**Hand-over after the visit: autonomous survey catamaran**

The customer is a start-up that maps harbours and shallow coast. It has port authorities waiting, so the first boats must go to users this season, and it expects changes between early boats. After that it wants 20 a year.

It needs an unmanned, electric catamaran that adapts to the waves: the hulls follow the chop while the instruments between them stay steady. One bow tip may stand 300 mm above the other.

- Trailer bed: 3.0 m long, 1.5 m wide.
- Ready to work: at most 110 kg, so that four people can launch it from a beach.
- Four hours at 3 knots with the sonar down, on 25.9 V supplies. 240 N of static thrust for holding station.
- The sonar works at least 100 mm below the hulls' keels, and rises above them by remote command before beaching. Allow 10 kg for the head. Its drag is 220 N in water passing at 6 knots.
- Sonar foot: 100 mm square, four M6 clearance holes on an 80 mm square, two 4 mm locating holes 80 mm apart.
- Lidar: 103 mm across, 72 mm high, one central 1/4-20 screw, two 4 mm locating holes 88.9 mm apart. It needs a clear view ahead and to both sides.
- Salt water, sun, sand and spray. A hand on the boat and a radio ashore must each be able to stop all drives.
- A faulty drive or battery must be exchangeable on the quay without opening the electronics enclosure.

Price aim: €15,000 in parts and labour per boat, without batteries, sonar, lidar and navigation units. Tooling before the first boat: €5,000 at most.

Our maker is a sheet-metal and machining shop. Its deburring tumbler takes pieces up to 300 mm long; longer edges are broken by hand.

# The design

## What the waves and the sonar ask

Two loads shape the boat. The first is twist: one bow is up while the other is down. The second is the sonar's 220 N, acting about 0.50 m below the frame's rear supports. Those stand 0.90 m behind the front one, so the drag presses the front down by 220 × 0.50 / 0.90 = 122 N, or 61 N a side.

Carrying is a third case. People will lift the boat by its ends, so the stern joints need firm stops.

## Choosing the layout

| Question | Chosen | Rejected, and why |
|---|---|---|
| Frame | Box on two stern feet and one central front ball | Rigid frame: if it follows 300 mm across a 950 mm track, the box rolls 18° |
| Hulls | Inflated fabric tubes, about 2 kg of skin each | 2 mm aluminium: 1.5 m² weighs 8 kg each. Moulded hulls: the moulds would strain the €5,000 |
| Drives | Hinged pods behind the hulls | Fixed to the hulls: 5.5° of pitch lifts propellers 0.95 m behind the foot by 90 mm, towards the air |
| Sonar | Telescopic mast on the centreline | Swinging pole: its latch carries about 147 N·m, and each folding can shift the aim |

## Letting each bow move alone

An arch spans the bows and turns on a ball at the box's nose. The box's front therefore follows the mean of the two bows. Stops limit the arch to 15° each way, which is 950 × sin 15° = 246 mm between its feet. The bow tips lie 1.7 times as far from the stern feet, so they can differ by about 425 mm.

Each arch end stands on a sprung rocker that sinks 10° and rises 5° from rest. The air spring gives 360 N at rest on a 60 mm lever: 21.5 N·m, or 48 N at the rocker's tip. At full bump, 1,250 N gives about 150 N there. The arch is two 5 mm plates, 44 mm apart. Beside the ball's hole they see 150 N × 475 mm = 71 N·m, about 12 MPa. Stiffness and bolt room set their size.

At the stern, a shaft through a ball turns in blocks that slide in slotted rails. The hull can pitch 15° and yaw 5°, but cannot roll under the box.

## Keeping the propellers down

Each pod holds a 30 Ah pack and two 63 N thrusters. The thrust line lies 421 mm under the hinge, so full throttle gives 126 × 0.421 = 53.0 N·m. A free hinge would let the throttle swing the pod. A bonded rubber bush of 4.8 N·m a degree resists it. I estimate 8° tail-down at full ahead and 7° up at full astern, inside stops at 15° and 20°. This is to be tested.

A skeg reaches below the nozzles and takes the ground before they do.

## Lowering the sonar

A 100 mm square strut slides in two acetal rings 293 mm apart. The drag acts about 668 mm below the lower ring, which carries about 720 N and the upper one 500 N. Sprung gibs remove the play; under full drag the lower aft pair yields 0.4 mm to a solid stop.

| Lift load | 3 knots | 6 knots |
|---|---|---|
| 10 kg head, 3.5 kg strut | 132 N | 132 N |
| Gib friction | 90 N | 90 N |
| Friction from drag, at 0.2 | 61 N | 245 N |
| Total | 283 N | 467 N |

The Tr12 × 3 screw at 30% efficiency needs 400 × 0.003 / (2π × 0.30) = 0.64 N·m for its rated 400 N; the gear motor is rated 0.8 N·m, and gives 0.76 N·m at its driver's limit of 2.7 A. At 420 rpm the 420 mm stroke takes 20 s. The lead angle of 5° locks the screw, so there is no brake.

## Materials and processes for twenty boats

With €5,000 for tooling, the shape comes from flat blanks, bends and machining. Sheet that is folded or rolled is 5052, which bends at an inside radius of one thickness in the box and the skis. The aluminium of the arches, rockers and pod hinges, and of all that is turned or milled, is 6061.

| Pieces | Material | Process |
|---|---|---|
| Hull skins, flaps | coated fabric, 1 mm | cut, formed, welded or bonded |
| Skis, box, pods, shelf | 5052, mostly 2–3 mm | laser, fold or roll, weld |
| Arches, rocker sides | 6061, 4–5 mm | laser, edges broken with a hand router |
| Bearing blocks, hinge lugs | 6061, anodised | milled |
| Tail caps, motor can | 6061 | turned |
| Pins and shafts | 316 | turned, most from bright-drawn bar; pod pins milled |
| Guide rings, gibs, slide blocks | acetal | milled or turned |

At 0.2 bar, the 145 mm radius puts only 0.02 × 145 = 2.9 N on each millimetre of hull fabric.

Thrusters, springs, ball joints, latches, sealed cases and connectors are bought.

## Power and cables

Two pod packs drive the thrusters; two 10 Ah packs on the skis feed the electronics. The electronics and contactor coils draw about 3.7 A, so 20 Ah lasts 5.4 hours. Over four hours the pod packs can give 60 / 4 = 15 A, or 390 W.

Every lead through the box's skin parts at a sealed socket, and each duty has its own size or coding. The pod leads hang in loops of 450 mm for a reach of 355 mm. The stop button and the radio relay are in series with the coils of both propulsion contactors and of the mast relay.

## Building and exchanging

1. Weld the skis, box, pods and masts; leak-test the box and pods.
2. Fit bearings to the skis, push the tubes into the stern caps, bolt the flaps and inflate.
3. Fit the arches to the box and the rockers to the hulls, then join the two.
4. Pin on the pods with their tails 5° down, where the rubber is slack.
5. Fit mast, sonar and cases; lay the cables and test the stop.

A pod comes off after its plug, two set screws, a clip and one pin.

## Check against the brief

- **Trailer:** met; about 2.68 m long with the pods at their furthest reach, and 1.29 m wide over the latches.
- **Mass, 110 kg:** missed by about 1 kg on paper, and to be tested. The pieces add up to about 101.8 kg with a 2.4 kg sonar head, 12 kg over the first budget, and a 10 kg head makes it about 109.4 kg. The cables are not in that sum: I estimate 30 m at 50 g a metre, or 1.5 kg, which makes 109.4 + 1.5 = 110.9 kg. At least 1 kg has yet to come off, first from the shelf, nose plate and equipment tray.
- **Bow difference, 300 mm:** met, about 425 mm. The box's steadiness in chop must be measured.
- **Four hours at 3 knots:** to be tested. The electronics last 5.4 hours; the drag of hulls and sonar must stay within 390 W of propulsion.
- **25.9 V:** met by the packs' rating.
- **240 N:** not shown. The rating leaves 3 N over at the pods' lower stop, and below 380 / 16 = 23.8 V the current limit cuts it; the pull on low packs must be measured, and the limit set to suit. Thrusters of 60 N would miss it by about 2 N, as with the pods 8° tail-down only about 238 N points ahead. Those chosen are rated 63 N: 4 × 63 × cos 15° = 243 N, even with the tails at their lower stop. A 60 N thruster takes 350 W, so 63 N needs about 350 × 1.05^1.5 = 377 W; the speed controllers' limits are 16 A and 380 W.
- **Sonar depth:** met. With level hulls it is 207 mm under the stern caps at rest and about 187 mm with both rockers at full bump. A hull that pitches 5.5° bow-down brings its forward keel within about 130 mm of the sonar's depth, and at full bump 130 − 20 = 110 mm remain; a strut 50 mm shorter would leave only 60 mm there. At the arch's stops only about 75 mm would remain: if the buyer needs the sonar there, the strut must grow by 25 mm. Raised, the sonar is about 210 mm above the level keels, by a radio command still to be proved. The strut's own drag, still to be measured, comes on top of the head's.
- **Sonar load:** met for holding 220 N: the strut sees about 4 MPa at the lower ring and an estimated 12 MPa beside its windows, and 6061-T6 yields at about 240 MPa. Raising a 10 kg head at 6 knots exceeds the drive's rated 400 N, so the boat slows first.
- **Sensor interfaces:** met: M6 threads on an 80 mm square with pins 80 mm apart, and a 1/4-20 screw with pins 88.9 mm apart.
- **Lidar view:** met. The lidar stands ahead of the box on a boom, and a post lifts the boom by 150 mm. Without the post, a bow with arch and rocker at full travel would stand about 130 mm above beams that look 15° down; with it, the bow stays 150 − 130 = 20 mm under them.
- **Stops:** met by the circuit; to be proved on each boat.
- **Exchange on the quay:** met: a pod unpins as above, a ski battery needs only its strap and plug undone, and the box stays shut.
- **Salt, sun and sand:** to be tested: seals in spray, the mast's guides in sand, and corrosion where stainless steel meets aluminium.
- **Price and tooling:** not costed. Fabric hulls, laser-cut blanks and bought drives serve both. Parts, labour and jigs must be priced before release.
- **This season, then 20 a year:** not shown; lead times and the maker's hours must be worked out. Changes to sheet parts need new cutting files, not moulds.

Trade-offs I accept:

- With the sonar down, 6 knots leaves at most 4 × 63 − 220 = 32 N of thrust for the hulls, so the boat will not reach that speed by itself.
- Large blanks need hand deburring.

Hazards I don't accept:

- Hands stay off while the mast moves, but a finger in an open window could be sheared. Both tubes are therefore closed, except for one window in each wall at the strut's foot, which never reaches a ring; this costs about 1.8 kg. The nut plate is welded through slots in the strut, which the welds fill, and the nut's screws are reached from the foot with an 800 mm bar.
- Carrying by the pod handles would put an estimated 147 MPa into the ski's web alone at the aft stern-plate screws, and 5052-H32 yields at about 190 MPa. A 3 mm doubler under the web shares the bending there: 147 / 2 = 74 MPa.
- A mast jammed and driven for long relies on the driver chip's thermal cut-out. This stays open: the board must also drop the mast's relay when the 20 s stroke overruns.

design.py (build123d, millimetres) builds the pieces and their assembly, and ends with product, the parts list, where each made piece names the folder of its shop programs. Its other words: bodies: what moves as one, the first standing still; joins: how the copies of a body hold; joints: a tree, each at 0 in the pose drawn; stops: copies that meet at the end of a range; loops: pins that close a linkage; couples: gears, screws, belts and cables; cables: drawn only; order: each copy with the way it comes from, and how far; show: about six seconds of the product at work; stands: false if it is held, hung or bolted down; slings: cloth or cord fast to two bodies; yearly: how many are made in a year; spec: the ratings, loads, sizes and flows of such a product; drives: what moves each axis; tools: tool points with their payload. Part 1 of 5:

FILE: design.py
"""The bow points to -x, port is -y, z = 0 is the face of the lowered sonar. The sizes and places below count from 50 above it, and the whole boat is lifted by that once it is laid out."""

import functools
import math
from collections import defaultdict
from contextlib import contextmanager

from build123d import *


PITCH = {3: 0.5, 4: 0.7, 5: 0.8, 6: 1.0, 8: 1.25, 12: 1.75, 16: 1.5}  # ISO 261; M16 x 1.5 is the gland thread of EN 60423
CLEAR = {3: 3.4, 4: 4.5, 5: 5.5, 6: 6.6, 8: 9.0, 12: 12.2, 16: 16.3}
CLINCH = {5: (6.4, 8.7, 2), 6: (8.7, 11, 4)}  # shank, body and height of the self-clinching nuts
GLAND_RING, GLAND_GROOVE = (16, 1.5), 1.2  # the O-ring under each gland and isolator, and the depth of its groove
SHEET, PLATE, HEAVY, TRUSS_T = 2, 3, 4, 5
DOWEL_D, DOWEL_L, DOWEL_SLIP = 4, 8, 0.02  # ISO 2338: half of each is pressed into a sensor's seat, and half slips into the sensor
DIAMOND_SHANK, DIAMOND_GRIP, DIAMOND_D, DIAMOND_LAND, DIAMOND_FLANK = 3, 0.01, 3.95, 0.8, 30  # the second pin of each pair has a diamond head, which takes 0.15 each way along the line between them
EDGE_BREAK = 0.3  # on cut edges that a hand meets: trusses and masts are chamfered, small plates tumbled, and large folded or rolled sheet is brushed by hand
SPIGOT_PLAY = 0.05  # comes off each spigot

# Bulkhead connectors. M12 and M8 are those of IEC 61076-2; N and TNC, both 50 ohm, those of IEC 61169.
# By size: the neck's thread, its pitch and its width over the flat; the coupling's thread and its pitch; the nut across flats; the plug's ring
CONNECTOR_SIZES = {"M12": (16, 1.5, 15, 12, 1, 19, 20), "M8": (10, 0.75, 9, 8, 1, 13, 12.5), "N": (15.9, 1.06, 15, 15.9, 1.06, 19, 21), "TNC": (12.7, 0.91, 12, 11.1, 0.91, 16, 15)}
CONNECTORS = {"Pod": ("M12", "A-coded, 8 poles, 2 A", (0, 60)), "Stop circuit": ("M12", "B-coded, 5 poles, 4 A", (0, 90)), "Supply": ("M12", "T-coded, 4 poles, 12 A", (0, 120)),
              "Mast motor": ("M12", "S-coded, 3 poles, 12 A", (0, 150)), "Ethernet": ("M12", "X-coded, 8 poles, shielded", (0, 180)), "Pack": ("M12", "L-coded, 4 poles, 16 A", (0, 210)),
              "Lower limit": ("M8", "3 poles, 3 A", (0, 120)), "Upper limit": ("M8", "4 poles, 3 A", (0, 180)), "Whip": ("N", "coaxial, 50 ohm", ()), "Puck": ("TNC", "coaxial, 50 ohm", ())}
PIN_SOCKETS = ("Pack", "Whip", "Puck")  # these have the outside thread, so that a pack's live plug has no bare pins
SOCKET_NECK, SOCKET_BACK, SOCKET_REACH, PLUG_L = 10, 12, 8, 48
PANEL_PLAY, ISOLATOR_FLATS = 0.1, 13  # at a flat or key in a panel's hole
STOP_HOLE, STOP_NOTCH = 22.3, (3.2, 24.1)  # IEC 60947-5-1: the panel hole, its notch's width, and the size over the notch

# Hulls: fabric tubes at 0.2 bar
HULL_Y, HULL_Z, HULL_R, SKIN = 475, 305, 145, 1
BOW_ROWS = [(-76, 184, 57), (0, 154, 81), (100, 115, 105), (200, 80, 124), (300, 51, 137), (400, 28, 143), (500, 11, 145), (590, 2, 145), (660, 0, 145)]  # x, rise, radius
BOW_DOME, HULL_END, HULL_END_R = 42, 1570, 60
FILL_X, RELIEF_X, VALVE_HOLE = 992, 880, 24
BOW_HANDLE_AT, BOW_HANDLE_SLOPE, BOW_HANDLE_SPAN = (135, 0, 215), 8, 130
FLAP_X, FLAP_TOP, FLAP_BEND, FLAP_FLAT, FLAP_WRAP = (665, 1359), 157, 4, 2, 25
FLAP_BOLT_X, FLAP_BOLT_Z = [sum(FLAP_X) / 2 + 90 * (k - 3.5) for k in range(8)], 438
TAPE_W, HOOP_X = 50, 1360
CHAFE_X, CHAFE_ARC = (660, 1358), 32.5

# Skis
SKI_X, SKI_Z, SKI_W, SKI_DEPTH = (665, 1575), 465, 200, 38
LIP_X, LIP_SLOPE, LIP_W, LIP_CORNER = (685, 1355), 35, 26, 10
CAP_X, CAP_BORE = 1365, HULL_R + SKIN + 0.2
CAP_R = CAP_BORE + SHEET
BUMPER_H, BUMPER_Z = 6, 220
STERN_PLATE_X, STERN_PLATE_W, STERN_PLATE_T = (1385, 1573), 184, 6
STERN_PLATE_SCREWS = [(x, s * v) for x, v in ((1397, 50), (1490, 52), (1560, 80)) for s in (-1, 1)]  # the aft pair holds the pod up, and stands by the ski's flanges
SKI_DOUBLER = (64, 186, -19)  # under the ski's web at the aft pair: its length, its width, and its middle from the screws

# Rear feet: a cross shaft runs through a ball on the ski, and the blocks on its ends slide in two slotted rails
FOOT_X, FOOT_RISE, FOOT_PITCH, FOOT_YAW = 1437, 18, 15, 5
FOOT_Z = SKI_Z + STERN_PLATE_T + FOOT_RISE
RAIL_V, RAIL_L, RAIL_H, RAIL_T, RAIL_SCREW = 83, 62, 34, 10, 23
BLOCK_L, BLOCK_H, BLOCK_W, BLOCK_CORNER = 20, 18, 30, 3
RAIL_SLOT = round(BLOCK_L / math.cos(math.radians(FOOT_YAW)) + (2 * RAIL_V + RAIL_T) * math.tan(math.radians(FOOT_YAW)), 1)
HOUSING_L, HOUSING_T, HOUSING_R, HOUSING_SCREW = 44, 13, 17, 16
GE12, GE16 = (12, 22, 10, 7, 18), (16, 32, 21, 15, 28.6)  # ISO 12240-1, series E and K: bore, outside, ball width, ring width, sphere
RING_GROOVE = {22: (23, 1.1), 32: (33.7, 1.3)}  # DIN 472, by bore: diameter and width
SEAT_GRIP = 0.02  # the bearings' rings are pressed into N7 seats, between a shoulder and a retaining ring
PIN_D, PIN_CHAMFER, PIN_END, CLIP_GROOVE, BUSH_OD, BUSH_L = 11.96, 0.8, 5, (9, 1.2), 14, 12
ARCH_GAP = 44
YOKE_IN, YOKE_OUT, YOKE_ARCH, YOKE_TOP, YOKE_BOLT = 45, 60, 20, 42, (40, 31)
YOKE_DROP = round((FOOT_RISE - ARCH_GAP / 2 * math.sin(math.radians(FOOT_PITCH))) / math.cos(math.radians(FOOT_PITCH)), 1)
SLEEVE_D, LONG_SLEEVE, SHORT_SLEEVE = 18, 39.9, 14
BALL_FACE_D = 19  # the stub pin's shoulder and the short sleeve cover the central ball's faces

# Rockers, about their hinge
ROCKER_X, PILLOW_RISE = 990, 20
ROCKER_Z = SKI_Z + PILLOW_RISE
ROCKER_GAP, ROCKER_T, ROCKER_BUMP, ROCKER_REBOUND = 96, 4, 10, 5
ROCKER_OUTLINE = [(-510, 140, 4), (-510, 118, 4), (-385, 106), (-150, 62), (-52, 40), (-16, -14, 12), (30, -14, 12), (74, 62, 8), (72, 88, 8)]
ROCKER_WINDOWS = [[(-380, 124), (-272, 113), (-272, 90), (-380, 110)], [(-270, 113), (-150, 102), (-150, 68), (-270, 90)], [(-130, 97), (-130, 64), (-48, 46)], [(-122, 100), (-42, 50), (-42, 92)], [(-10, 89), (48, 84), (-10, 40)]]
ROCKER_WEB = 8
FLOOR_AT, FLOOR_SLOPE, FLOOR_L = (-386, 111), 7, 280
FLOOR_WINDOWS, FLOOR_WINDOW = (42, 88, 134), (36, 62)
TIE_AT = (58, 74)
TOE_X, TOE_Z, TOE_SCREWS = (-506, -390), (116, 139), [(-488, 128), (-410, 122)]
SPRING_X, SPRING_EYE, SPRING_EYE_W = 765, (-25, 55), 16
PILLOW_V, PILLOW_L, PILLOW_T, PILLOW_SCREW = 61.3, 68, 16, 25
STAY_PEG, STAY_T, STAY_W, STAY_HEAD_W, SLOT_W = (-140, 94), 3, 14, 20, 12.2
ROD_END_BALL, ROD_END_W, ROD_END_EYE, ROD_END_H = 22.2, 16, 32, 54  # ISO 12240-4, M12
CONE_NECK_D, WASHER_T = 11.5, 1.6  # the thin neck of its spacers lets the rod end tilt 30 degrees

# Front arch, about its ball
ARCH_X, ARCH_Z, TOE_BALL_Z, ARCH_ROLL = 538, 724, 652, 15
ARCH_LEAN, ARCH_YAW = 7, 5  # what the closed linkage adds to full roll, with both springs at their sag
ARCH_NOD = 14  # the lean with both springs at full bump as well
ARCH_TOP, ARCH_WEB = 34, 10
ARCH_OUTLINE = [(0, -36), (140, -36), (298, -46), (440, -66), (464, -86, 12), (488, -86, 12), (494, -34, 20), (470, -8, 20), (310, 12), (150, ARCH_TOP), (0, ARCH_TOP)]
ARCH_SPACERS = [(456, -20), (426, -53), (306, 1), (290, -35), (150, 23), (140, -26)]
ARCH_WINDOWS = [[(446, -10), (446, -54), (312, 6)], [(432, -60), (304, 4), (296, -41)], [(298, 8), (290, -38), (156, 28)], [(282, -40), (148, 26), (142, -31)], [(140, 29), (134, -31), (52, 29)], [(124, -31), (46, 24), (46, -31)]]
BALL_BLOCK, BALL_BLOCK_BOLT, BALL_ROOM, SEAT_LAND = (80, 64), (31, 22), 40, 4
NOSE_PLATE, NOSE_PLATE_T, NOSE_BOLTS = (190, -62, 90), 12, [(s * 60, z) for s in (-1, 1) for z in (-45, 45)]
STOP_D, STOP_L, STOP_Y = 22, 65, 75
STOP_Z = round((ARCH_TOP + STOP_D / 2 + STOP_Y * math.sin(math.radians(ARCH_ROLL)) + ARCH_GAP / 2 * math.sin(math.radians(ARCH_LEAN))) / math.cos(math.radians(ARCH_ROLL)), 1)
SPACER_D = 20

# Payload box
BOX_NOSE, BOX_CHEEK, BOX_END, CORNER_RELIEF = 620, 755, 1566, 1.5
BOX_Y, NOSE_Y, BOX_Z, SHOULDER_Z, DECK_Z = 340, 165, 652, 775, 823
DECK_Y = BOX_Y - SHEET - (DECK_Z - SHEET - SHOULDER_Z)  # where the underside of the deck meets that of a shoulder
HATCH_X, HATCH_L, HATCH_W, HATCH_Z, LID_T = 1191, 390, 480, 853, 2
COAMING_L, COAMING_W, FOAM, FOAM_SET = 372, 462, 4.5, 3
LATCH_DROP, LATCH_OFF, HATCH_LATCH_X, BOSS_D, BOSS_H = 3.5, 12, 128, 16, 8
LATCH_TONGUE, LATCH_DRAW = 20, 4.5  # the tongue's width, and the rise of its ramps
POST_H = HATCH_Z + LATCH_DROP - DECK_Z
HINGE_L, HINGE_W, HINGE_T, KNUCKLE, HINGE_HOLE, HINGE_PITCH, HINGE_RAIL_T = 380, 16, 1.2, 3, 10, 66, 5
HINGE_SCREWS, HINGE_RIVETS = [HINGE_PITCH * (k - 2.5) for k in range(6)], [HINGE_PITCH * (k - 2) for k in range(5)]
HATCH_OPEN, LID_STAY_AT, LID_STAY_Z, LID_STAY_W, LID_STAY_T = 100, (90, 330), 7, 16, 6  # the stay's pivots, from the hinge pin
SHOULDER_Y, HANDLE_X, HANDLE_SPAN = 316, 1183, 120
SHOULDER_SOCKETS = [(959, -1, "Supply"), (785, -1, "Ethernet"), (977, 1, "Ethernet")]
WALL_SOCKETS = [(-312, 755, "Stop circuit"), (-313, 694, "Pod"), (-275, 690, "Pack"), (-235, 735, "Supply"), (-200, 735, "Whip"), (-140, 700, "Ethernet"), (-165, 745, "Puck"),
                (313, 694, "Pod"), (275, 690, "Pack"), (150, 745, "Mast motor"), (190, 745, "Supply"), (190, 705, "Lower limit"), (150, 705, "Upper limit")]
WALL_SWITCHES = [(-272, 792), (245, 750)]
WALL_VENT = (150, 790)
GLAND_L, TAIL_GLAND_L = 21, 55
PUCK_AT = (113, -22)
WALL_DOUBLER, NOSE_CUP = (200, 160), (36, 30, 24)  # the cup: outside, bore, length
TRAY, TRAY_SCREW = (340, 420), (150, 195)
BOARD, BOARD_AT, BOARD_T, STANDOFF_H = (140, 160), (85, -100), 1.6, 10
BOARD_POSTS = [(s * x, y) for x, y in ((64, -74), (30, 0), (64, 74)) for s in (-1, 1)]
TRAY_UNITS = {"Navigation computer": ((-75, 85), (130, 170, 52)), "Inertial and satellite unit": ((-85, -110), (80, 66, 30)), "Ethernet switch": ((85, 130), (84, 100, 28)), "Remote-control receiver": ((85, 35), (50, 36, 16))}
SOCKETS = {"Navigation computer": 4, "Inertial and satellite unit": 3, "Ethernet switch": 5, "Contactor": 3, "Propulsion battery": 5, "Fuse block": 3, "Negative bus bar": 3, "Signal junction": 5}  # two on the others
INERTIAL_DOWELS = [(s * 32, s * 25) for s in (-1, 1)]
TRAY_DOWELS = [(TRAY_UNITS["Inertial and satellite unit"][0][0] + x, TRAY_UNITS["Inertial and satellite unit"][0][1] + y) for x, y in INERTIAL_DOWELS]
PLUG_ROWS = {58: ("port pack", "starboard pack", "main switch", "sonar", "mast motor", "drive switch", "stop button"), -58: ("lidar case", "inertial unit", "computer", "Ethernet switch", "light"), 0: ("port pod", "starboard pod", "receiver", "serial", "upper limit", "lower limit")}
BOARD_PLUGS = {name: (x, (18 if x else 24) * (k - (len(row) - 1) / 2)) for x, row in PLUG_ROWS.items() for k, name in enumerate(row)}
EAR, EAR_T, SOCKET_D, SOCKET_H = 8, 3, 10, 8

# Stern arch, about the middle between its feet
LEG_Z, LEG_BLOCK, LEG_BOLT_Z, LEG_SCREW_Z = 712, (24, 110), (-28, 28), (-42, -14, 14, 42)
LEG_OUTLINE = [(0, 126), (200, 102), (398, 68, 6), (409, 13, 4), (541, 13, 4), (528, 68), (484, 149), (420, 282, 8), (BOX_Y + 0.5, 282, 4), (BOX_Y + 0.5, BOX_Z - FOOT_Z), (0, BOX_Z - FOOT_Z)]
LEG_SPACERS = [(409, 269), (472, 146), (514, 72), (404, 80), (200, 114)]
LEG_WINDOWS = [[(412, 272), (472, 152), (388, 216)], [(466, 148), (382, 210), (360, 152)], [(468, 144), (358, 148), (402, 78)], [(476, 143), (408, 74), (520, 66)], [(396, 76), (346, 157), (208, 108)], [(334, 157), (200, 157), (200, 110)], [(198, 157), (198, 109), (12, 157)], [(160, 113), (4, 153), (4, 132)]]
LEG_WEB = 11

# Pods, about their axis under the hinge pin
POD_X, POD_Z, POD_PIN, POD_R, POD_L = 1645, 310, 202, 150, 780
POD_SWING, POD_LIFT, POD_TRIM = 15, 20, 1.5  # down and up from level; afloat the tail lies level at rest, 8 below at full ahead and 7 above at full astern
NOSE_SET, NOSE_RECESS = POD_X - SKI_X[1] - 4, 2  # the raked nose lets the tail drop
POD_FIT = POD_R - SHEET - 0.2
PAD_X, PAD_W, PAD_TOP, PAD_SCREWS, POD_GLAND_X, POD_GLAND_V = (23, 103), 104, 162, [(x, s * 40) for x in (50, 91) for s in (-1, 1)], 85, 16
LUG_BASE_T, LUG_T, LUG_R, LUG_SCREWS = 8, 60, 38, [(x, s * 20) for x in (38, 59) for s in (-1, 1)]
LUG_DROP = POD_PIN - PAD_TOP - LUG_BASE_T
CHEEK_T, CHEEK_IN, CHEEK_HORN, CHEEK_FOOT = 8, LUG_T / 2 + 1.5, 36, 90
ARM_T, ARM_HUB, ARM_TIP, ARM_SPIGOT, ARM_SCREW_X, ARM_DOWEL_X, ARM_DOWEL = 12, 36, 16, 28, -44, -62, 6  # the pod pin's torque arms
TORSION_D, TORSION_L, TORSION_CORE, TORSION_GRIP, LUG_SHOULDER = 62, 58, 32, 0.05, 56  # the rubber bush in the lug
BUSH_KEY, BUSH_KEY_SEAT, BUSH_KEYWAY = (5, 45), 3, 2.3  # DIN 6885: width and length, and its depths in the bush and in the lug
DRAIN_W = 25  # the room round the pod's gland and vent
POD_PIN_W, POD_PIN_PLAY, POD_PIN_RING, R_CLIP_D = 16, 0.1, 42, 2.5
POD_HATCH_X, POD_LID_L, POD_LID_ARC, POD_LID_R = 417, 390, 61, 162
POD_WINDOW_L, POD_WINDOW_ARC, POD_LID_OPEN = 366, 50, 120
POD_FOAM, POD_FOAM_SET, POD_GASKET_W, RIM_DEPTH = 8, 5, 14, 15
RIM_R = POD_LID_R - LID_T - POD_FOAM_SET  # the top of the hatch's coaming
POD_GASKET_ARC = POD_WINDOW_ARC + math.degrees((POD_GASKET_W - PLATE) / 2 / RIM_R)
POD_RAIL_T = POD_LID_R - POD_R
LATCH_BOSS_H = POD_RAIL_T + 3
RIB_X, RIB_ARC, RIB_DEPTH = 163, 45, 18
CORD_D, CORD_ENDS = 3, ((-108, 76), (0, POD_LID_R - LID_T - RIB_DEPTH / 2))  # on the bulkhead and on the hatch's rib
POD_RIVET_ARC = POD_LID_ARC - math.degrees((HINGE_HOLE - KNUCKLE) / POD_LID_R)
POD_RAIL_ARC = POD_RIVET_ARC + 2 * math.degrees(math.atan(HINGE_HOLE / (POD_LID_R + KNUCKLE)))
POD_LATCH_ARC, POD_LATCH_X = POD_LID_ARC + 4.7, (-148, 0, 148)
POD_HANDLE_X, POD_HANDLE_ARC = 712, 30
TAIL_T, TAIL_BOSS_Z, TAIL_BOSS_D, TAIL_BOSS_T, TAIL_BORE, TAIL_SPIGOT = 4, 60, 166, 10, 108, 116
TAIL_CAP_D, TAIL_CAP_T, TAIL_PLUG, TAIL_PCD, TAIL_RECESS, TAIL_FLOOR, TAIL_GLAND_V = 144, 9, 9, 128, 94, 10, 26
O_RING = (102, 3.5)
ESC, ESC_Z, ESC_SCREW = (56, 24, 15), 24, 23
BULKHEAD_X, CRADLE_Z = (220, 612), -92
POD_UNITS = {"Propulsion battery": ((365, 0), (200, 160, 115)), "Contactor": ((535, 0), (56, 70, 50)), "Fuse block": ((535, -56), (56, 30, 26)), "Negative bus bar": ((535, -88), (56, 24, 16)),
             "Signal junction": ((535, 70), (70, 44, 22))}
LEAK_X, LEAK_L, LEAK_ARC, LEAK_HOLE = 365, 100, -172, (300, -92)  # the bilge's sensor lies beside the keel's seam
GROMMET_HOLE, GROMMET_BORE = 12, 8  # for its lead, in the cradle
TRANSOM_BAR, TRANSOM_BAR_Z, TRANSOM_SCREWS = (110, 24, 12), -95, (-42, 0, 42)
BRACKET_T, BRACKET_R, BRACKET_Z, BRACKET_W, BRACKET_REACH = 5, 8, -165, 156, 89
THRUSTER_X, THRUSTER_V, THRUSTER_DROP, THRUSTER_SCREW, PROP_D, NOZZLE_D = 738, 55, 54, 14, 76, 97
SKEG_X, SKEG_Z = (625, 705, 770), -285  # its nose, and the ends and depth of its sole

# Mast
MAST_X, MAST_W, MAST_TOP, MAST_CORNER = 1632, 127, 1420, 6
SHELF_X, SHELF_W, SHELF_LIP = (1440, 2025), 200, 19
SHELF_Z = DECK_Z + POST_H + PLATE
SHELF_SCREWS, STOP_BUTTON_AT, ANTENNA_STUD_AT = [(1465, s * 70) for s in (-1, 1)], (1859, -76), (1953, 30)
COLLAR_Z, COLLAR_Y, COLLAR_BOLTS = 652, 92, [(s * 80, z) for s in (-1, 1) for z in (675, 737, 800)]
GUIDE_Z, GUIDE_H, GUIDE_SCREW = (662, 955), 20, 15
GIB_D, GIB_L, GIB_AT, GIB_POCKET, GIB_PLAY, GRUB_L = 12, 8.5, 37, 6.5, 0.4, 12  # sprung gibs push the strut onto the rings' two fixed lands, and yield by their play
GIB_WIRE, GIB_SPRING_D, GIB_SPRING_FREE, GIB_WASHER_T = 1, 7, 9, 1  # 28 N each as fitted
MAST_IN = MAST_W - 2 * PLATE  # 120 at the least, as extruded
MAST_FIT, SLIDE_PLAY, STRUT_STRAY = 119.5, 3, 0.4  # what is screwed into the mast, the room round the strut's cap, and what the strut may be over size
DATUM = (MAST_IN - MAST_FIT) / 2  # the rings and the head lie against the mast's aft and starboard walls, and are clear of the others
STRUT_W, STRUT_Z, STRUT_WINDOW, STRUT_WINDOW_Z = 100, (45, 985), (60, 78), 123  # the only window; raised, it still stands 70 below the lower ring
NUT_SLOT = (24, 5)  # in each wall of the strut; the nut plate's welds fill them
SLIDER_SCREW, SENSOR_X, SENSOR_Z, MAGNET_DEPTH = 36, 48, (975, 1395), 3.5
HEAD_T, HEAD_SCREW = 15, 30
MAST_TRAVEL = MAST_TOP - HEAD_T - STRUT_Z[1]
CAN_D, CAN_BORE, CAN_L, CAN_FLOOR, CAN_PCD, MOTOR_PCD = 66, 44, 124, 6, 57, 32
PILOT_D, SPIGOT_L, HEAD_SPIGOT = 25, 3, 4  # head, can, motor, lantern and cover are centred on each other
CAN_RING, COVER_T, SHAFT_SEAL = (46, 1.5), 12, (12, 22, 7)
MOTOR_Z = MAST_TOP - HEAD_T - CAN_L + CAN_FLOOR
LANTERN_D, LANTERN_L, LEAD, MOTOR_RPM = 44, 45, 3, 420
COUPLING_D, COUPLING_L, COUPLING_HUB, COUPLING_Z, CLAMP_Z = 18, 26, 9, 17, 5
ACCESS_Z = COUPLING_Z + COUPLING_L - CLAMP_Z
BEARING_Z = MOTOR_Z - CAN_FLOOR - LANTERN_L
NUT_PLATE_Z, NUT_PLATE_T, NUT_PLATE_W, NUT_PCD, SCREW_END_Z = 775, 8, 93, 44, 744
NUT_D, NUT_FLANGE, NUT_FLOAT, FLOAT_SCREW = 22, 56, 1.5, (8, 10)  # the nut floats each way on four shoulder screws
SONAR_FLANGE_T, SONAR_SCREW, SONAR_H = 8, 40, 87
SONAR_DOWELS = [(0, s * SONAR_SCREW) for s in (-1, 1)]
LIGHT_X, HEAD_GLAND, DISC_X, DISC_D, DISC_SCREWS = -24, (11, 0), 88, 128, [(48, s * 22) for s in (-1, 1)]
WHIP_AT, WHIP_CLAMP, WHIP_SCREWS = (-48, -82), (64, 32, 24), (-HEAD_SCREW, -8)
PANEL, PANEL_Z, PANEL_SCREW = (150, 92, 56), 1303, 52

# Sealed cases, their pads and the lidar boom
CASE, CASE_SEAM, CASE_FOOT, CASE_BOSS = (214, 172, 104), 76, (160, 110), 60
CASE_PAD, CASE_PAD_SCREW, CASE_SINK, STRAP_W = (180, 130, 8), 35, 2.5, 25
CASE_PORT, CASE_SWITCH, CASE_FLOOR, CASE_UNIT_W = (42, 45), (-68, 36), 20, 130
SKI_CASE_X, DECK_CASE = 1190, (820, 172)
MAST_CASE_AT, MAST_CASE_SLOPE, STAND_W, STAND_SPAN = (1849, 946), 48, 96, (-75, 60)
LIDAR_X, LIDAR_D, LIDAR_H, BOOM_Z, BOOM_W, BOOM_X = 378, 103, 72, 1038, 64, (440, 705)
BOOM_POST_H = 150  # lifts the lidar's lowest beams, 15 degrees down, over a bow at the top of its travel
INTERFACE_X, INTERFACE, LIDAR_LEAD = 504, (70, 50, 24), -50
LIDAR_DOWELS = [(s * 88.9 / 2, 0) for s in (-1, 1)]  # the lidar's own locating holes, 3 1/2 inches apart
CLIP_W, CLIP_H, CORNER_CLIPS = 19, 5.5, [1136 + 112 * k for k in range(3)]

UP, DOWN, AFT, FORE = Vector(0, 0, 1), Vector(0, 0, -1), Vector(1, 0, 0), Vector(-1, 0, 0)
SIDES = (-1, 1)
CUT = Mode.SUBTRACT


def sin(degrees):
    return math.sin(math.radians(degrees))


def cos(degrees):
    return math.cos(math.radians(degrees))


def side(s):
    return Vector(0, s, 0)


def toward(point, way):
    """A place at the point whose z axis lies along way."""
    way = Vector(way)
    return Plane(point, x_dir=(1, 0, 0) if abs(way.X) < 1e-9 else side(1).cross(way), z_dir=way).location


def corners(x, y):
    return [(i * x, j * y) for i in SIDES for j in SIDES]


def bolt_circle(d, z, start=45):
    return [(d / 2 * cos(a), d / 2 * sin(a), z) for a in range(start, 360, 90)]


def outline(points):
    """A face through (x, y) corners; a third number rounds that corner."""
    spots, edges, ends = [Vector(p[0], p[1]) for p in points], [], []
    for k, p in enumerate(spots):
        r = points[k][2] if len(points[k]) > 2 else 0
        back, on = (spots[k - 1] - p).normalized(), (spots[(k + 1) % len(spots)] - p).normalized()
        half = back.get_angle(on) / 2
        run = r * cos(half) / sin(half)
        ends.append((p + back * run, p + (back + on).normalized() * (r / sin(half) - r) if r else None, p + on * run))
    for (a, middle, b), (c, _, _) in zip(ends, ends[1:] + ends[:1]):
        edges += [Edge.make_three_point_arc(a, middle, b)] if middle is not None else []
        edges += [Edge.make_line(b, c)] if (c - b).length > 1e-6 else []
    face = Face(Wire(edges))
    return face if face.normal_at().Z > 0 else -face


def both_sides(points):
    """A half outline, from the centreline round to the centreline, completed by its mirror image."""
    return points[1:-1] + [(-p[0], *p[1:]) for p in points[-2:0:-1]]


def beside(points, by, closed):
    """The corners of the line that runs by to the left of the given one."""
    spots, out = [Vector(*p) for p in points], []
    for k, p in enumerate(spots):
        back = p - spots[k - 1] if k or closed else spots[1] - p
        on = spots[(k + 1) % len(spots)] - p if k < len(spots) - 1 or closed else back
        a, b = UP.cross(back).normalized(), UP.cross(on).normalized()
        q = p + (a + b) * (by / (1 + a.dot(b)))
        out.append((q.X, q.Y, back.cross(on).Z))
    return out


def window(nodes, web, r=2):
    """The opening between truss members of width web whose centrelines meet at the nodes."""
    way = math.copysign(1, beside(nodes, 0, True)[0][2])
    return outline([(x, y, r) for x, y, _ in beside(nodes, way * web / 2, True)])


def strip(middle, t, r):
    """The section of a folded sheet along its middle line, with inside radius r."""
    flanks = [[(x, y, 0 if abs(turn) < 1e-9 else r if turn * s > 0 else r + t) for x, y, turn in beside(middle, s * t / 2, False)] for s in SIDES]
    return outline(flanks[0] + flanks[1][::-1])


def fold(a, b, angle, t, shape, r=None):
    """Folds a flange from the edge a to b of a sheet that lies to its left on z = 0; up for a positive angle, inside radius r, or t. shape: along the edge and out from the bend."""
    a, b = Vector(*a), Vector(*b)
    along, r = (b - a).normalized(), r or t
    axis = Axis(a + UP * (t + r if angle > 0 else -r), along * -math.copysign(1, angle))
    add(Solid.revolve(Face(Wire.make_polygon([a, b, b + UP * t, a + UP * t])), abs(angle), axis))
    add(Solid.extrude(Plane(a + UP * t, x_dir=along, z_dir=DOWN) * shape, DOWN * t).rotate(axis, abs(angle)))


def turned(profile, mode=Mode.ADD):
    """Revolves (radius, z) corners about the z axis."""
    revolve(Plane.XZ * outline(profile), Axis.Z, mode=mode)


def rod(d, z0, z1, mode=Mode.ADD):
    with Locations((0, 0, (z0 + z1) / 2)):
        Cylinder(d / 2, abs(z1 - z0), mode=mode)


def slab(l, w, r, z0, z1, mode=Mode.ADD, at=(0, 0), taper=0):
    extrude(Pos(*at, z0) * outline([(-l / 2, -w / 2, r), (l / 2, -w / 2, r), (l / 2, w / 2, r), (-l / 2, w / 2, r)]), z1 - z0, taper=taper, mode=mode)


def hexagon(flats, z0, z1, mode=Mode.ADD):
    extrude(Pos(0, 0, z0) * outline([(flats / 2 / cos(30) * cos(a), flats / 2 / cos(30) * sin(a)) for a in range(0, 360, 60)]), z1 - z0, mode=mode)


def holes(d, points, way, depth, mode=CUT):
    """Holes that enter at the points, on a face that looks along way."""
    with Locations(*[toward(p, way) for p in points]):
        Cylinder(d / 2, depth, align=(Align.CENTER, Align.CENTER, Align.MAX), mode=mode)


def tapped(m, points, way, depth):
    """Blind tapped holes, drilled three pitches deeper than the thread."""
    holes(m, points, way, depth)
    holes(round(m - PITCH[m], 1), points, way, depth + 3 * PITCH[m])


def sunk(m, points, way, depth):
    """Clearance holes, countersunk for ISO 10642."""
    holes(CLEAR[m], points, way, depth)
    with Locations(*[toward(p, way) for p in points]):
        Cone(CLEAR[m] / 2, 1.12 * m, 1.12 * m - CLEAR[m] / 2, align=(Align.CENTER, Align.CENTER, Align.MAX), mode=CUT)


def flatted_hole(d, x0, x1, mouth, depth):
    """A round hole that ends in flats at x0 and x1, at a mouth whose z points out."""
    with BuildSketch() as hole:
        Circle(d / 2)
        with Locations(((x0 + x1) / 2, 0)):
            Rectangle(x1 - x0, 2 * d, mode=Mode.INTERSECT)
    extrude(mouth * hole.sketch, -depth, mode=CUT)


def socket_hole(duty, mouth):
    """A D-hole, which keeps a bulkhead socket from turning."""
    neck, _, across, *_ = CONNECTOR_SIZES[CONNECTORS[duty][0]]
    flatted_hole(neck + 3 * PANEL_PLAY, -neck, across - neck / 2 + PANEL_PLAY, mouth, SHEET)


def isolator_hole(mouth, depth):
    flatted_hole(CLEAR[16], -ISOLATOR_FLATS / 2 - PANEL_PLAY, ISOLATOR_FLATS / 2 + PANEL_PLAY, mouth, depth)


def pin_seats(points, z, depth):
    """Reamed for a sensor's round dowel and for the shank of its diamond pin."""
    for d, (x, y) in zip((DOWEL_D, DIAMOND_SHANK), points):
        holes(d, [(x, y, z)], UP, depth)


def dowel_holes(points, z, way):
    """In the foot of a bought sensor."""
    holes(DOWEL_D + DOWEL_SLIP, [(x, y, z) for x, y in points], way, DOWEL_L / 2 + 1)


def tube_sector(length, arc, r0, r1, corner):
    """A piece of a tube about the x axis, arc degrees to each side of the top."""
    with BuildPart() as sector:
        revolve(Rot(arc, 0, 0) * (Plane.XZ * outline([(-length / 2, r0), (length / 2, r0), (length / 2, r1), (-length / 2, r1)])), -Axis.X, 2 * arc)
        if corner:
            fillet([e for e in sector.edges().filter_by(GeomType.LINE) if abs(e.length - (r1 - r0)) < 1e-3], corner)
    return sector.part


def swung(point, angle):
    """Where a point goes that turns about the origin: an (x, z) point of a rocker when its tip sinks by angle, or a point of a hatch."""
    return Vector(point[0] * cos(angle) - point[1] * sin(angle), point[0] * sin(angle) + point[1] * cos(angle))


def on_pod(x, arc, r):
    """A place on a cylinder about the pod's axis, arc degrees to starboard from the top, with z pointing out."""
    return Rot(-arc, 0, 0) * Pos(x, 0, r)


def on_shoulder(x, s):
    """A place on the outside of a shoulder of the box."""
    return Pos(x, s * SHOULDER_Y, DECK_Z - SHEET - (SHOULDER_Y - DECK_Y) + SHEET / cos(45)) * Rot(-45 * s, 0, 0)


SPRING_FOOT = Vector(SPRING_X - ROCKER_X, 0)
SPRING_L = (Vector(*SPRING_EYE) - SPRING_FOOT).length
SPRING_STROKE = [(swung(SPRING_EYE, a) - SPRING_FOOT).length - SPRING_L for a in (ROCKER_BUMP, -ROCKER_REBOUND)]
STAY_SLOT = [round((swung(STAY_PEG, a) - SPRING_FOOT).length, 1) for a in (ROCKER_BUMP, -ROCKER_REBOUND)]
PIN_GRIP = {"Rocker pin": 2 * PILLOW_V + PILLOW_T + 0.4, "Spring pin": 2 * PILLOW_V + PILLOW_T + STAY_T + 0.7, "Pod pin": 2 * (CHEEK_IN + CHEEK_T + ARM_T) + 0.8,
            "Stay pin": ROCKER_GAP / 2 + ROCKER_T + PILLOW_V + PILLOW_T / 2 + STAY_T + 0.7, "Cross shaft": 2 * RAIL_V + RAIL_T + 5}
STAY_SLEEVE = PILLOW_V + PILLOW_T / 2 - ROCKER_GAP / 2 - ROCKER_T
LOWER_SLEEVE = PILLOW_V - PILLOW_T / 2 - 1 - SPRING_EYE_W / 2 - 0.2
RELIEF_D = 9.4  # DIN 76 thread relief for M12
STUB_COLLAR = BOX_NOSE - NOSE_PLATE_T - ARCH_X
LID_STAY_L = LID_STAY_AT[1] - LID_STAY_AT[0]
LID_STAY_RUN = round((swung((LID_STAY_AT[1], LID_STAY_Z), HATCH_OPEN) - Vector(LID_STAY_AT[0], LID_STAY_Z)).length - LID_STAY_L, 1)


# ---------------------------------------------------------------- hulls and skis


@functools.cache
def hull_half(inset):
    """The starboard half of the inflated tube, inset under its skin."""
    rings = []
    for k, (x, rise, r) in enumerate(BOW_ROWS):
        p, q = BOW_ROWS[max(k - 1, 0)], BOW_ROWS[min(k + 1, len(BOW_ROWS) - 1)]
        plane = Plane((x, 0, rise), x_dir=(0, 1, 0), z_dir=(q[0] - p[0], 0, q[1] - p[1]) if k < len(BOW_ROWS) - 1 else AFT)
        rings.append((plane, Wire([Edge.make_circle(r - inset, plane, -90, 90), Edge.make_line(plane.from_local_coords((0, r - inset)), plane.from_local_coords((0, inset - r)))])))
    tip, tip_r, start, r = rings[0][0], BOW_ROWS[0][2] - inset, BOW_ROWS[-1][0], HULL_R - inset
    with BuildPart() as half:
        add(Solid.make_loft([ring for _, ring in rings]))
        revolve(Plane.XZ * outline([(start, 0), (HULL_END - inset, 0), (HULL_END - inset, r, HULL_END_R - inset), (start, r)]), -Axis.X, 180)
        with BuildSketch(Plane(tip.origin, x_dir=tip.z_dir, z_dir=(0, -1, 0))) as dome:
            Ellipse(BOW_DOME - inset, tip_r)
            Rectangle(2 * BOW_DOME, 2 * tip_r, align=(Align.MAX, Align.MIN), mode=Mode.INTERSECT)
        revolve(dome.sketch, Axis(tip.origin, -tip.z_dir), 180)
    return half.part


@functools.cache
def hull_skin(s, valves):
    """One side of a hull, of polyurethane-coated fabric; the inboard one carries the valves."""
    with BuildPart() as skin:
        add(hull_half(0))
        add(hull_half(SKIN), mode=CUT)
        if valves:
            holes(VALVE_HOLE, [(x, HULL_R + 1, 0) for x in (FILL_X, RELIEF_X)], side(1), 5)
        if s < 0:
            mirror(about=Plane.XZ, mode=Mode.REPLACE)
    return skin.part


def make_port_outer_skin():
    return hull_skin(-1, False)


def make_port_inner_skin():
    return hull_skin(1, True)


def make_starboard_outer_skin():
    return hull_skin(1, False)


def make_starboard_inner_skin():
    return hull_skin(-1, True)


def make_seam_tape():
    """Welded over the skins' seam along crown, bow, keel and stern, with 25 of lap on each; once round the bow's dome, and once round the tube where the cap's edge bears."""
    far, lap = 2 * HULL_END, TAPE_W / 2
    (x0, z0, _), (x1, z1, _) = BOW_ROWS[:2]
    bow_hoop = toward((x0, 0, z0), (x1 - x0, 0, z1 - z0)) * Cylinder(HULL_R, TAPE_W)
    with BuildPart() as tape:
        add(hull_half(-SKIN))
        add(hull_half(0), mode=CUT)
        plan = [(-far, 0), (far, 0), (far, lap), (HOOP_X + TAPE_W, lap), (HOOP_X + TAPE_W, 2 * HULL_R), (HOOP_X, 2 * HULL_R), (HOOP_X, lap), (-far, lap)]
        add(Solid.extrude(Pos(0, 0, -3 * HULL_R) * outline(plan), UP * 6 * HULL_R) + bow_hoop, mode=Mode.INTERSECT)
        add(tape.part.mirror(Plane.XZ), clean=False)
    return tape.part


CHAFE_HALF = math.degrees(TAPE_W / 2 / (HULL_R + SKIN / 2))


def make_chafe_strip():
    """Bonded to the tube under a lip of the ski."""
    return tube_sector(CHAFE_X[1] - CHAFE_X[0], CHAFE_HALF, HULL_R, HULL_R + SKIN, 8)


def make_flap():
    """Bonded to the tube, and bolted to the ski's flange. About the middle of its length, on the tube's axis."""
    v, big, small = SKI_W / 2 + SKIN / 2, HULL_R + SKIN / 2, FLAP_BEND + SKIN / 2
    centre = Vector(v + small, math.sqrt((big + small) ** 2 + FLAP_FLAT**2 - (v + small) ** 2))
    arc = math.degrees(math.atan2(centre.Y, centre.X) - math.atan2(FLAP_FLAT, big + small))
    out, middle = Vector(cos(arc), sin(arc)), sum(FLAP_X) / 2
    with BuildPart() as flap:
        with BuildSketch(Plane.YZ):
            with BuildLine():
                for e in (-SKIN / 2, SKIN / 2):
                    Line((v + e, FLAP_TOP), (v + e, centre.Y))
                    RadiusArc((v + e, centre.Y), centre - out * (small - e), e - small)
                    Line(centre - out * (small - e), out * (big + e))
                    CenterArc((0, 0), big + e, arc, -FLAP_WRAP)
                Line((v - SKIN / 2, FLAP_TOP), (v + SKIN / 2, FLAP_TOP))
                Line(*[Vector(cos(arc - FLAP_WRAP), sin(arc - FLAP_WRAP)) * r for r in (HULL_R, HULL_R + SKIN)])
            make_face()
        extrude(amount=FLAP_X[1] - middle, both=True)
        holes(CLEAR[6], [(x - middle, v + 1, FLAP_BOLT_Z - HULL_Z) for x in FLAP_BOLT_X], side(1), 3)
    return flap.part


def make_ski():
    """An inverted channel; its flanges turn in as lips that lie flat on the tube's shoulders, and step up over the stern cap. About its top face."""
    v, step = (SKI_W - PLATE) / 2, HULL_Z + math.sqrt(CAP_R**2 - (SKI_W / 2 - PLATE) ** 2) - SKI_Z
    heel = HULL_Z - SKI_Z + (HULL_R + SKIN + PLATE / 2 - v * sin(LIP_SLOPE)) / cos(LIP_SLOPE)
    lip = [(v, heel), (v - LIP_W * cos(LIP_SLOPE), heel + LIP_W * sin(LIP_SLOPE))]
    with BuildPart() as ski:
        for (x0, x1), flange in ((SKI_X, [(v, -SKI_DEPTH)]), (LIP_X, lip), ((CAP_X - 1, SKI_X[1]), [(v, round(step + 0.05, 1))])):
            half = [(v, -PLATE / 2), *flange]
            extrude(Plane.YZ.offset(x0) * strip([(-y, z) for y, z in half[::-1]] + half, PLATE, PLATE), x1 - x0, AFT)
        fillet([e for e in ski.edges().filter_by(GeomType.LINE) if abs(abs(e.center().Y) - lip[1][0]) < 0.01 and e.length < 2 * PLATE], LIP_CORNER)
        holes(CLINCH[6][0], [(x, SKI_W / 2, FLAP_BOLT_Z - SKI_Z) for x in FLAP_BOLT_X], side(1), SKI_W)
        holes(CLINCH[6][0], [(x, y, 0) for x, y in STERN_PLATE_SCREWS[:4]], UP, PLATE)
        holes(CLEAR[6], [(x, y, 0) for x, y in STERN_PLATE_SCREWS[4:]], UP, PLATE)
        holes(CLINCH[5][0], [(SKI_CASE_X + s * CASE_PAD_SCREW, 0, 0) for s in SIDES], UP, PLATE)
        holes(CLEAR[6], [(x + dx, y, 0) for x in (SPRING_X, ROCKER_X) for dx, y in corners(PILLOW_SCREW, PILLOW_V)], UP, PLATE)
    return ski.part


def make_ski_doubler():
    """Shares the bending of the ski's web where the pod hangs from it. About its top face, between the stern plate's aft screws."""
    length, width, middle = SKI_DOUBLER
    with BuildPart() as doubler:
        slab(length, width, 8, -PLATE, 0, at=(middle, 0))
        holes(CLINCH[6][0], [(0, y, 0) for _, y in STERN_PLATE_SCREWS[4:]], UP, PLATE)
    return doubler.part


def make_cap_ring():
    """Rolled, with its seam at the keel; the stern of the tube swells tight in it."""
    with BuildPart() as ring:
        with BuildSketch(Plane((0, 0, 0), x_dir=DOWN, z_dir=AFT)):
            Circle(CAP_R)
            Circle(CAP_BORE, mode=CUT)
        extrude(amount=SKI_X[1] - CAP_X)
    return ring.part


def make_cap_plate():
    with BuildPart() as plate:
        rod(2 * CAP_BORE - 0.4, 0, PLATE)
        holes(10, [(0, 12 - CAP_BORE, PLATE)], UP, PLATE)  # drain
    return plate.part


def make_stern_plate():
    """Carries the rear foot and the cheeks of the pod hinge. About the foot."""
    x0, x1, w = STERN_PLATE_X[0] - FOOT_X, STERN_PLATE_X[1] - FOOT_X, STERN_PLATE_W / 2
    with BuildPart() as plate:
        with BuildSketch():
            add(outline([(x0, -w, 10), (x1, -w, 16), (x1, w, 16), (x0, w, 10)]))
        extrude(amount=STERN_PLATE_T)
        holes(CLEAR[6], [(x - FOOT_X, y, STERN_PLATE_T) for x, y in STERN_PLATE_SCREWS], UP, STERN_PLATE_T)
        sunk(5, corners(RAIL_SCREW, RAIL_V) + [(s * HOUSING_SCREW, 0) for s in SIDES], DOWN, STERN_PLATE_T)
    return plate.part


def make_hinge_cheek():
    """About the pod pin, whose torque arm is dowelled to it. The horn at its tail stops the pod as it swings up."""
    base, heel = SKI_Z + STERN_PLATE_T - POD_Z - POD_PIN, STERN_PLATE_X[1] - POD_X
    horn = [(LUG_DROP * sin(POD_LIFT) + run * cos(POD_LIFT), run * sin(POD_LIFT) - LUG_DROP * cos(POD_LIFT)) for run in (0, CHEEK_HORN)]
    with BuildPart() as cheek:
        with BuildSketch():
            add(outline([(heel - CHEEK_FOOT, base), (heel, base), (heel + 5, base + 6, 10), horn[0], (*horn[1], 2), (14, 26, 20), (heel, 10, 60), (heel - CHEEK_FOOT, base + 10, 4)]))
            Circle(ARM_SPIGOT / 2, mode=CUT)
        extrude(amount=CHEEK_T)
        holes(ARM_DOWEL, [(ARM_DOWEL_X, 0, CHEEK_T)], UP, CHEEK_T)
        holes(6, [(ARM_SCREW_X, 0, CHEEK_T)], UP, CHEEK_T)
    return cheek.part


def make_torque_arm():
    """Its square holds the pod pin, and a set screw takes up the play. At the up stop the square bears 35 MPa, and the dowel 20 MPa in the cheek. About the pin, on the cheek's face."""
    lean = math.degrees(math.asin((ARM_HUB - ARM_TIP) / 2 / -ARM_DOWEL_X))
    flank = [(x - d / 2 * sin(lean), d / 2 * cos(lean)) for x, d in ((0, ARM_HUB), (ARM_DOWEL_X, ARM_TIP))]
    with BuildPart() as arm:
        with BuildSketch():
            Circle(ARM_HUB / 2)
            with Locations((ARM_DOWEL_X, 0)):
                Circle(ARM_TIP / 2)
            add(outline(flank + [(x, -y) for x, y in flank[::-1]]))
        extrude(amount=ARM_T)
        rod(ARM_SPIGOT - SPIGOT_PLAY, -CHEEK_T, 0)
        slab(POD_PIN_W, POD_PIN_W, 0, -CHEEK_T, ARM_T, CUT)
        holes(ARM_DOWEL, [(ARM_DOWEL_X, 0, ARM_T)], UP, ARM_T)
        sunk(6, [(ARM_SCREW_X, 0, ARM_T)], UP, ARM_T)
        holes(8, [(ARM_HUB / 2, 0, ARM_T / 2)], AFT, ARM_HUB / 2)  # M8 x 1
    return arm.part


def make_guide_rail():
    """The slot keeps the cross shaft level, and its ends limit the yaw. About the slot."""
    with BuildPart() as rail:
        with BuildSketch():
            add(outline([(-RAIL_L / 2, -FOOT_RISE), (RAIL_L / 2, -FOOT_RISE), (RAIL_L / 2, RAIL_H - FOOT_RISE, 8), (-RAIL_L / 2, RAIL_H - FOOT_RISE, 8)]))
            RectangleRounded(RAIL_SLOT, BLOCK_H + 0.2, BLOCK_CORNER, mode=CUT)
        extrude(amount=RAIL_T / 2, both=True)
        tapped(5, [(s * RAIL_SCREW, -FOOT_RISE, 0) for s in SIDES], side(-1), 12)
    return rail.part


def make_slide_block():
    """Turns on the cross shaft and slides in a guide rail."""
    with BuildPart() as block:
        slab(BLOCK_L, BLOCK_H, BLOCK_CORNER, 0, BLOCK_W)
        holes(12.1, [(0, 0, BLOCK_W)], UP, BLOCK_W)
    return block.part


def bearing_seat(size, top):
    """A seat that is open upward as far as top, with the groove of its retaining ring."""
    _, d, _, width, _ = size
    rod(d - SEAT_GRIP, -width / 2, top, CUT)
    rod(RING_GROOVE[d][0], width / 2, width / 2 + RING_GROOVE[d][1], CUT)


def make_ball_housing():
    with BuildPart() as housing:
        with BuildSketch():
            add(outline([(-HOUSING_L / 2, -FOOT_RISE), (HOUSING_L / 2, -FOOT_RISE), (HOUSING_L / 2, -2), (12, HOUSING_R - 1, 10), (-12, HOUSING_R - 1, 10), (-HOUSING_L / 2, -2)]))
        extrude(amount=HOUSING_T / 2, both=True)
        bearing_seat(GE12, HOUSING_T)
        rod(GE12[1] - 2, -HOUSING_T, 0, CUT)
        tapped(5, [(s * HOUSING_SCREW, -FOOT_RISE, 0) for s in SIDES], side(-1), 11.5)
    return housing.part


def make_foot_yoke():
    """The foot of a stern leg, about the cross shaft. The corners of its lugs meet the stern plate at full pitch."""
    half = [(0, YOKE_ARCH), (YOKE_IN, YOKE_ARCH, 9), (YOKE_IN, -YOKE_DROP), (YOKE_OUT, -YOKE_DROP), (YOKE_OUT, YOKE_TOP, 10), (0, YOKE_TOP)]
    with BuildPart() as yoke:
        with BuildSketch():
            add(outline(both_sides(half)))
        extrude(amount=ARCH_GAP / 2, both=True)
        holes(CLEAR[6], [(s * YOKE_BOLT[0], YOKE_BOLT[1], ARCH_GAP / 2) for s in SIDES], UP, ARCH_GAP)
        holes(12, [(YOKE_OUT, 0, 0)], AFT, 2 * YOKE_OUT)
        holes(5, [((YOKE_IN + YOKE_OUT) / 2, 0, ARCH_GAP / 2)], UP, ARCH_GAP / 2)  # set screw
    return yoke.part


def sleeve(d, bore, length):
    with BuildPart() as part:
        rod(d, 0, length)
        chamfer(part.edges().filter_by(GeomType.CIRCLE), 0.4)
        rod(bore, 0, length, CUT)
    return part.part

def make_long_sleeve():
    return sleeve(SLEEVE_D, CLEAR[12], LONG_SLEEVE)


def make_short_sleeve():
    return sleeve(BALL_FACE_D, CLEAR[12], SHORT_SLEEVE)


def make_spring_sleeve():
    return sleeve(SLEEVE_D, CLEAR[12], LOWER_SLEEVE)


def make_stay_sleeve():
    return sleeve(SLEEVE_D, CLEAR[12], STAY_SLEEVE)


def make_cone_spacer():
    """Its spigot sits in the rod end's ball, and its shoulder bears on the ball's flat face. About the ball's centre."""
    face, end, neck = ROD_END_W / 2, ARCH_GAP / 2 - WASHER_T, CONE_NECK_D / 2
    with BuildPart() as spacer:
        turned([(4.1, 1), (PIN_D / 2 - 0.4, 1), (PIN_D / 2, 1.4), (PIN_D / 2, face), (7.4, face), (7.4, face + 0.2), (neck, face + 1.4), (neck, end), (4.1, end)])
    return spacer.part


def make_truss_spacer():
    return sleeve(SPACER_D, CLEAR[6], ARCH_GAP)


def make_roll_stop():
    return sleeve(STOP_D, CLEAR[8], STOP_L)


def clipped_pin(grip):
    """Of bright-drawn bar. From z = 0 to grip between its grooves, which take DIN 6799 clips of size 9."""
    with BuildPart() as pin:
        rod(PIN_D, -PIN_END, grip + PIN_END)
        chamfer(pin.edges().filter_by(GeomType.CIRCLE), PIN_CHAMFER)
        root, width = CLIP_GROOVE
        for z in (-width, grip):
            turned([(root / 2, z), (PIN_D, z), (PIN_D, z + width), (root / 2, z + width)], CUT)
    return pin.part


def make_rocker_pin():
    return clipped_pin(PIN_GRIP["Rocker pin"])


def make_spring_pin():
    return clipped_pin(PIN_GRIP["Spring pin"])


def make_stay_pin():
    return clipped_pin(PIN_GRIP["Stay pin"])


def make_cross_shaft():
    return clipped_pin(PIN_GRIP["Cross shaft"])


POD_PIN_HOLE = PIN_GRIP["Pod pin"] + R_CLIP_D / 2


def make_pod_pin():
    """Square, with a finger ring, a tapered nose and a hole for its R-clip. Along x from its shoulder."""
    w, r, nose = (POD_PIN_W - POD_PIN_PLAY) / 2, POD_PIN_RING / 2, POD_PIN_HOLE + 6
    half = [(nose + 14, 3, 2), (nose, w), (-4, w, 4), (-4, w + 8, 4), (0, w + 8), (0, r, 1), (-2 * r, r, r - 1)]
    with BuildPart() as pin:
        extrude(outline(half + [(p[0], -p[1], *p[2:]) for p in half[::-1]]), w, both=True)
        holes(25, [(-1 - r, 0, w)], UP, 2 * w)
        holes(3, [(POD_PIN_HOLE, 0, w)], UP, 2 * w)
    return pin.part


# ---------------------------------------------------------------- front suspension


def make_pillow_block():
    half = [(0, -PILLOW_RISE), (PILLOW_L / 2, -PILLOW_RISE), (PILLOW_L / 2, 2, 4), (18, 2, 7), (10, 15, 9), (0, 15)]
    with BuildPart() as block:
        with BuildSketch():
            add(outline(both_sides(half)))
            Circle(BUSH_OD / 2, mode=CUT)
        extrude(amount=PILLOW_T / 2, both=True)
        tapped(6, [(s * PILLOW_SCREW, -PILLOW_RISE, 0) for s in SIDES], side(-1), 14.5)
    return block.part


def make_rocker_side():
    with BuildPart() as plate:
        with BuildSketch():
            add(outline(ROCKER_OUTLINE))
            add([window(nodes, ROCKER_WEB) for nodes in ROCKER_WINDOWS], mode=CUT)
            with Locations(SPRING_EYE):
                Circle(12)
            with Locations(SPRING_EYE, TIE_AT):
                Circle(CLEAR[6] / 2, mode=CUT)
            with Locations(*TOE_SCREWS):
                Circle(CLEAR[5] / 2, mode=CUT)
            with Locations(STAY_PEG):
                Circle(6, mode=CUT)
            Circle(BUSH_OD / 2, mode=CUT)
        extrude(amount=ROCKER_T)
    return plate.part


def make_rocker_floor():
    with BuildPart() as floor:
        with BuildSketch():
            Rectangle(FLOOR_L, ROCKER_GAP, align=(Align.MIN, Align.CENTER))
            with Locations(*[(x, 0) for x in FLOOR_WINDOWS]):
                RectangleRounded(*FLOOR_WINDOW, 4, mode=CUT)
        extrude(amount=-PLATE)
    return floor.part


def make_toe_block():
    """Holds the rod end at the rocker's tip. About the rod end's thread, on the top face."""
    ball, h = ARCH_X - ROCKER_X, TOE_Z[1] - TOE_Z[0]
    with BuildPart() as block:
        slab(TOE_X[1] - TOE_X[0], ROCKER_GAP, 6, -h, 0, at=(sum(TOE_X) / 2 - ball, 0))
        for x in (-31, 35):  # lightening pockets
            slab(32, 54, 7, -h, -4, CUT, at=(x, 0))
        holes(12, [(0, 0, 0)], UP, h)
        for s in SIDES:
            tapped(5, [(x - ball, s * ROCKER_GAP / 2, z - TOE_Z[1]) for x, z in TOE_SCREWS], side(s), 13.5)
    return block.part


def tie_bar(d, edge):
    """Spans the rocker, tapped M6 at both ends."""
    with BuildPart() as bar:
        rod(d, 0, ROCKER_GAP)
        chamfer(bar.edges().filter_by(GeomType.CIRCLE), edge)
        tapped(6, [(0, 0, ROCKER_GAP)], UP, 14)
        tapped(6, [(0, 0, 0)], DOWN, 14)
    return bar.part


def make_rocker_tie():
    return tie_bar(SPACER_D, 0.4)


def make_spring_bar():
    return tie_bar(PIN_D, PIN_CHAMFER)


def make_stay():
    """The ends of its slot are the rocker's bump and rebound stops."""
    with BuildPart() as stay:
        with BuildSketch():
            SlotCenterPoint((STAY_SLOT[1] / 2, 0), (STAY_SLOT[1], 0), STAY_W)
            SlotCenterPoint((sum(STAY_SLOT) / 2, 0), (STAY_SLOT[1], 0), STAY_HEAD_W)
            Circle(12)
            Circle(CLEAR[12] / 2, mode=CUT)
            SlotCenterPoint((sum(STAY_SLOT) / 2, 0), (STAY_SLOT[1] - 0.1, 0), SLOT_W, mode=CUT)
        extrude(amount=STAY_T)
    return stay.part


# ---------------------------------------------------------------- arches


def truss(half, windows, web, nodes):
    """The sketch of an arch plate, with a round pad and a bolt hole at each node."""
    with BuildSketch() as sketch:
        add(outline(both_sides(half)))
        add([window([(s * x, y) for x, y in w], web) for w in windows for s in SIDES], mode=CUT)
        with Locations(*[(s * x, y) for x, y in nodes for s in SIDES]):
            Circle(9.5)
            Circle(CLEAR[6] / 2, mode=CUT)
    return sketch.sketch


def make_front_arch_plate():
    with BuildPart() as plate:
        extrude(truss(ARCH_OUTLINE, ARCH_WINDOWS, ARCH_WEB, ARCH_SPACERS), TRUSS_T, UP)
        holes(CLEAR[8], [(s * HULL_Y, TOE_BALL_Z - ARCH_Z, TRUSS_T) for s in SIDES], UP, TRUSS_T)
        holes(CLEAR[6], [(y, z, TRUSS_T) for y, z in corners(*BALL_BLOCK_BOLT)], UP, TRUSS_T)
        holes(BALL_ROOM + 4, [(0, 0, TRUSS_T)], UP, TRUSS_T)
    return plate.part


def make_ball_block():
    """Seats the central spherical bearing between the arch plates."""
    with BuildPart() as block:
        slab(*BALL_BLOCK, 8, -ARCH_GAP / 2, ARCH_GAP / 2)
        rod(BALL_ROOM, GE16[3] / 2 + SEAT_LAND, ARCH_GAP, CUT)
        bearing_seat(GE16, ARCH_GAP)
        rod(GE16[1] - 3, -ARCH_GAP, 0, CUT)
        rod(BALL_ROOM, -ARCH_GAP, -GE16[3] / 2 - 2, CUT)
        holes(CLEAR[6], [(y, z, ARCH_GAP / 2) for y, z in corners(*BALL_BLOCK_BOLT)], UP, ARCH_GAP)
    return block.part


def make_stub_pin():
    """Reaches forward from the nose plate through the central ball; M12 at both ends."""
    ball, root = GE16[2] / 2, STUB_COLLAR + NOSE_PLATE_T
    tip = -ball - SHORT_SLEEVE - 18
    with BuildPart() as pin:
        turned([(0, tip + 2.5), (1.45, tip), (5, tip), (6, tip + 1), (6, 0.5 - ball), (7.99, 0.5 - ball), (7.99, ball), (BALL_FACE_D / 2, ball), (BALL_FACE_D / 2, STUB_COLLAR - 12), (13, STUB_COLLAR - 5), (13, STUB_COLLAR),
                (7.99, STUB_COLLAR), (7.99, root - 0.5), (RELIEF_D / 2, root - 0.5), (RELIEF_D / 2, root + 3), (6, root + 3), (6, root + 19), (5, root + 20), (0, root + 20)])
    return pin.part


def make_nose_plate():
    w, low, high = NOSE_PLATE
    with BuildPart() as plate:
        with BuildSketch():
            add(outline([(-w / 2 + 20, low, 10), (w / 2 - 20, low, 10), (w / 2, high, 10), (-w / 2, high, 10)]))
            Circle(GE16[0] / 2, mode=CUT)
        extrude(amount=NOSE_PLATE_T)
        holes(CLEAR[6], [(y, z, NOSE_PLATE_T) for y, z in NOSE_BOLTS], UP, NOSE_PLATE_T)
        holes(8, [(s * STOP_Y, STOP_Z, NOSE_PLATE_T) for s in SIDES], UP, NOSE_PLATE_T)
    return plate.part


LEG_BOLTS = [(BOX_Y + LEG_BLOCK[0] / 2, LEG_Z - FOOT_Z + z) for z in LEG_BOLT_Z] + [(HULL_Y + s * YOKE_BOLT[0], YOKE_BOLT[1]) for s in SIDES]


def make_stern_arch_plate():
    """Both stern legs and the truss under the box in one."""
    with BuildPart() as plate:
        extrude(truss(LEG_OUTLINE, LEG_WINDOWS, LEG_WEB, LEG_SPACERS + LEG_BOLTS), TRUSS_T, UP)
    return plate.part


def make_leg_block():
    w, h = LEG_BLOCK
    with BuildPart() as block:
        slab(w, h, 3, -ARCH_GAP / 2, ARCH_GAP / 2)
        holes(CLEAR[6], [(0, z, ARCH_GAP / 2) for z in LEG_BOLT_Z], UP, ARCH_GAP)
        holes(CLEAR[6], [(w / 2, z, 0) for z in LEG_SCREW_Z], AFT, w)
    return block.part


def make_leg_doubler():
    """Spreads a stern leg's load inside the wall of the box."""
    with BuildPart() as plate:
        slab(90, LEG_BLOCK[1] - 2, 8, 0, HEAVY)
        holes(CLINCH[6][0], [(0, z, HEAVY) for z in LEG_SCREW_Z], UP, HEAVY)
    return plate.part


def make_wall_doubler():
    """Spreads the mast's load inside the rear wall of the box."""
    with BuildPart() as plate:
        slab(*WALL_DOUBLER, 8, 0, HEAVY)
        holes(CLINCH[6][0], [(y, z - (BOX_Z + DECK_Z) / 2, HEAVY) for y, z in COLLAR_BOLTS], UP, HEAVY)
    return plate.part
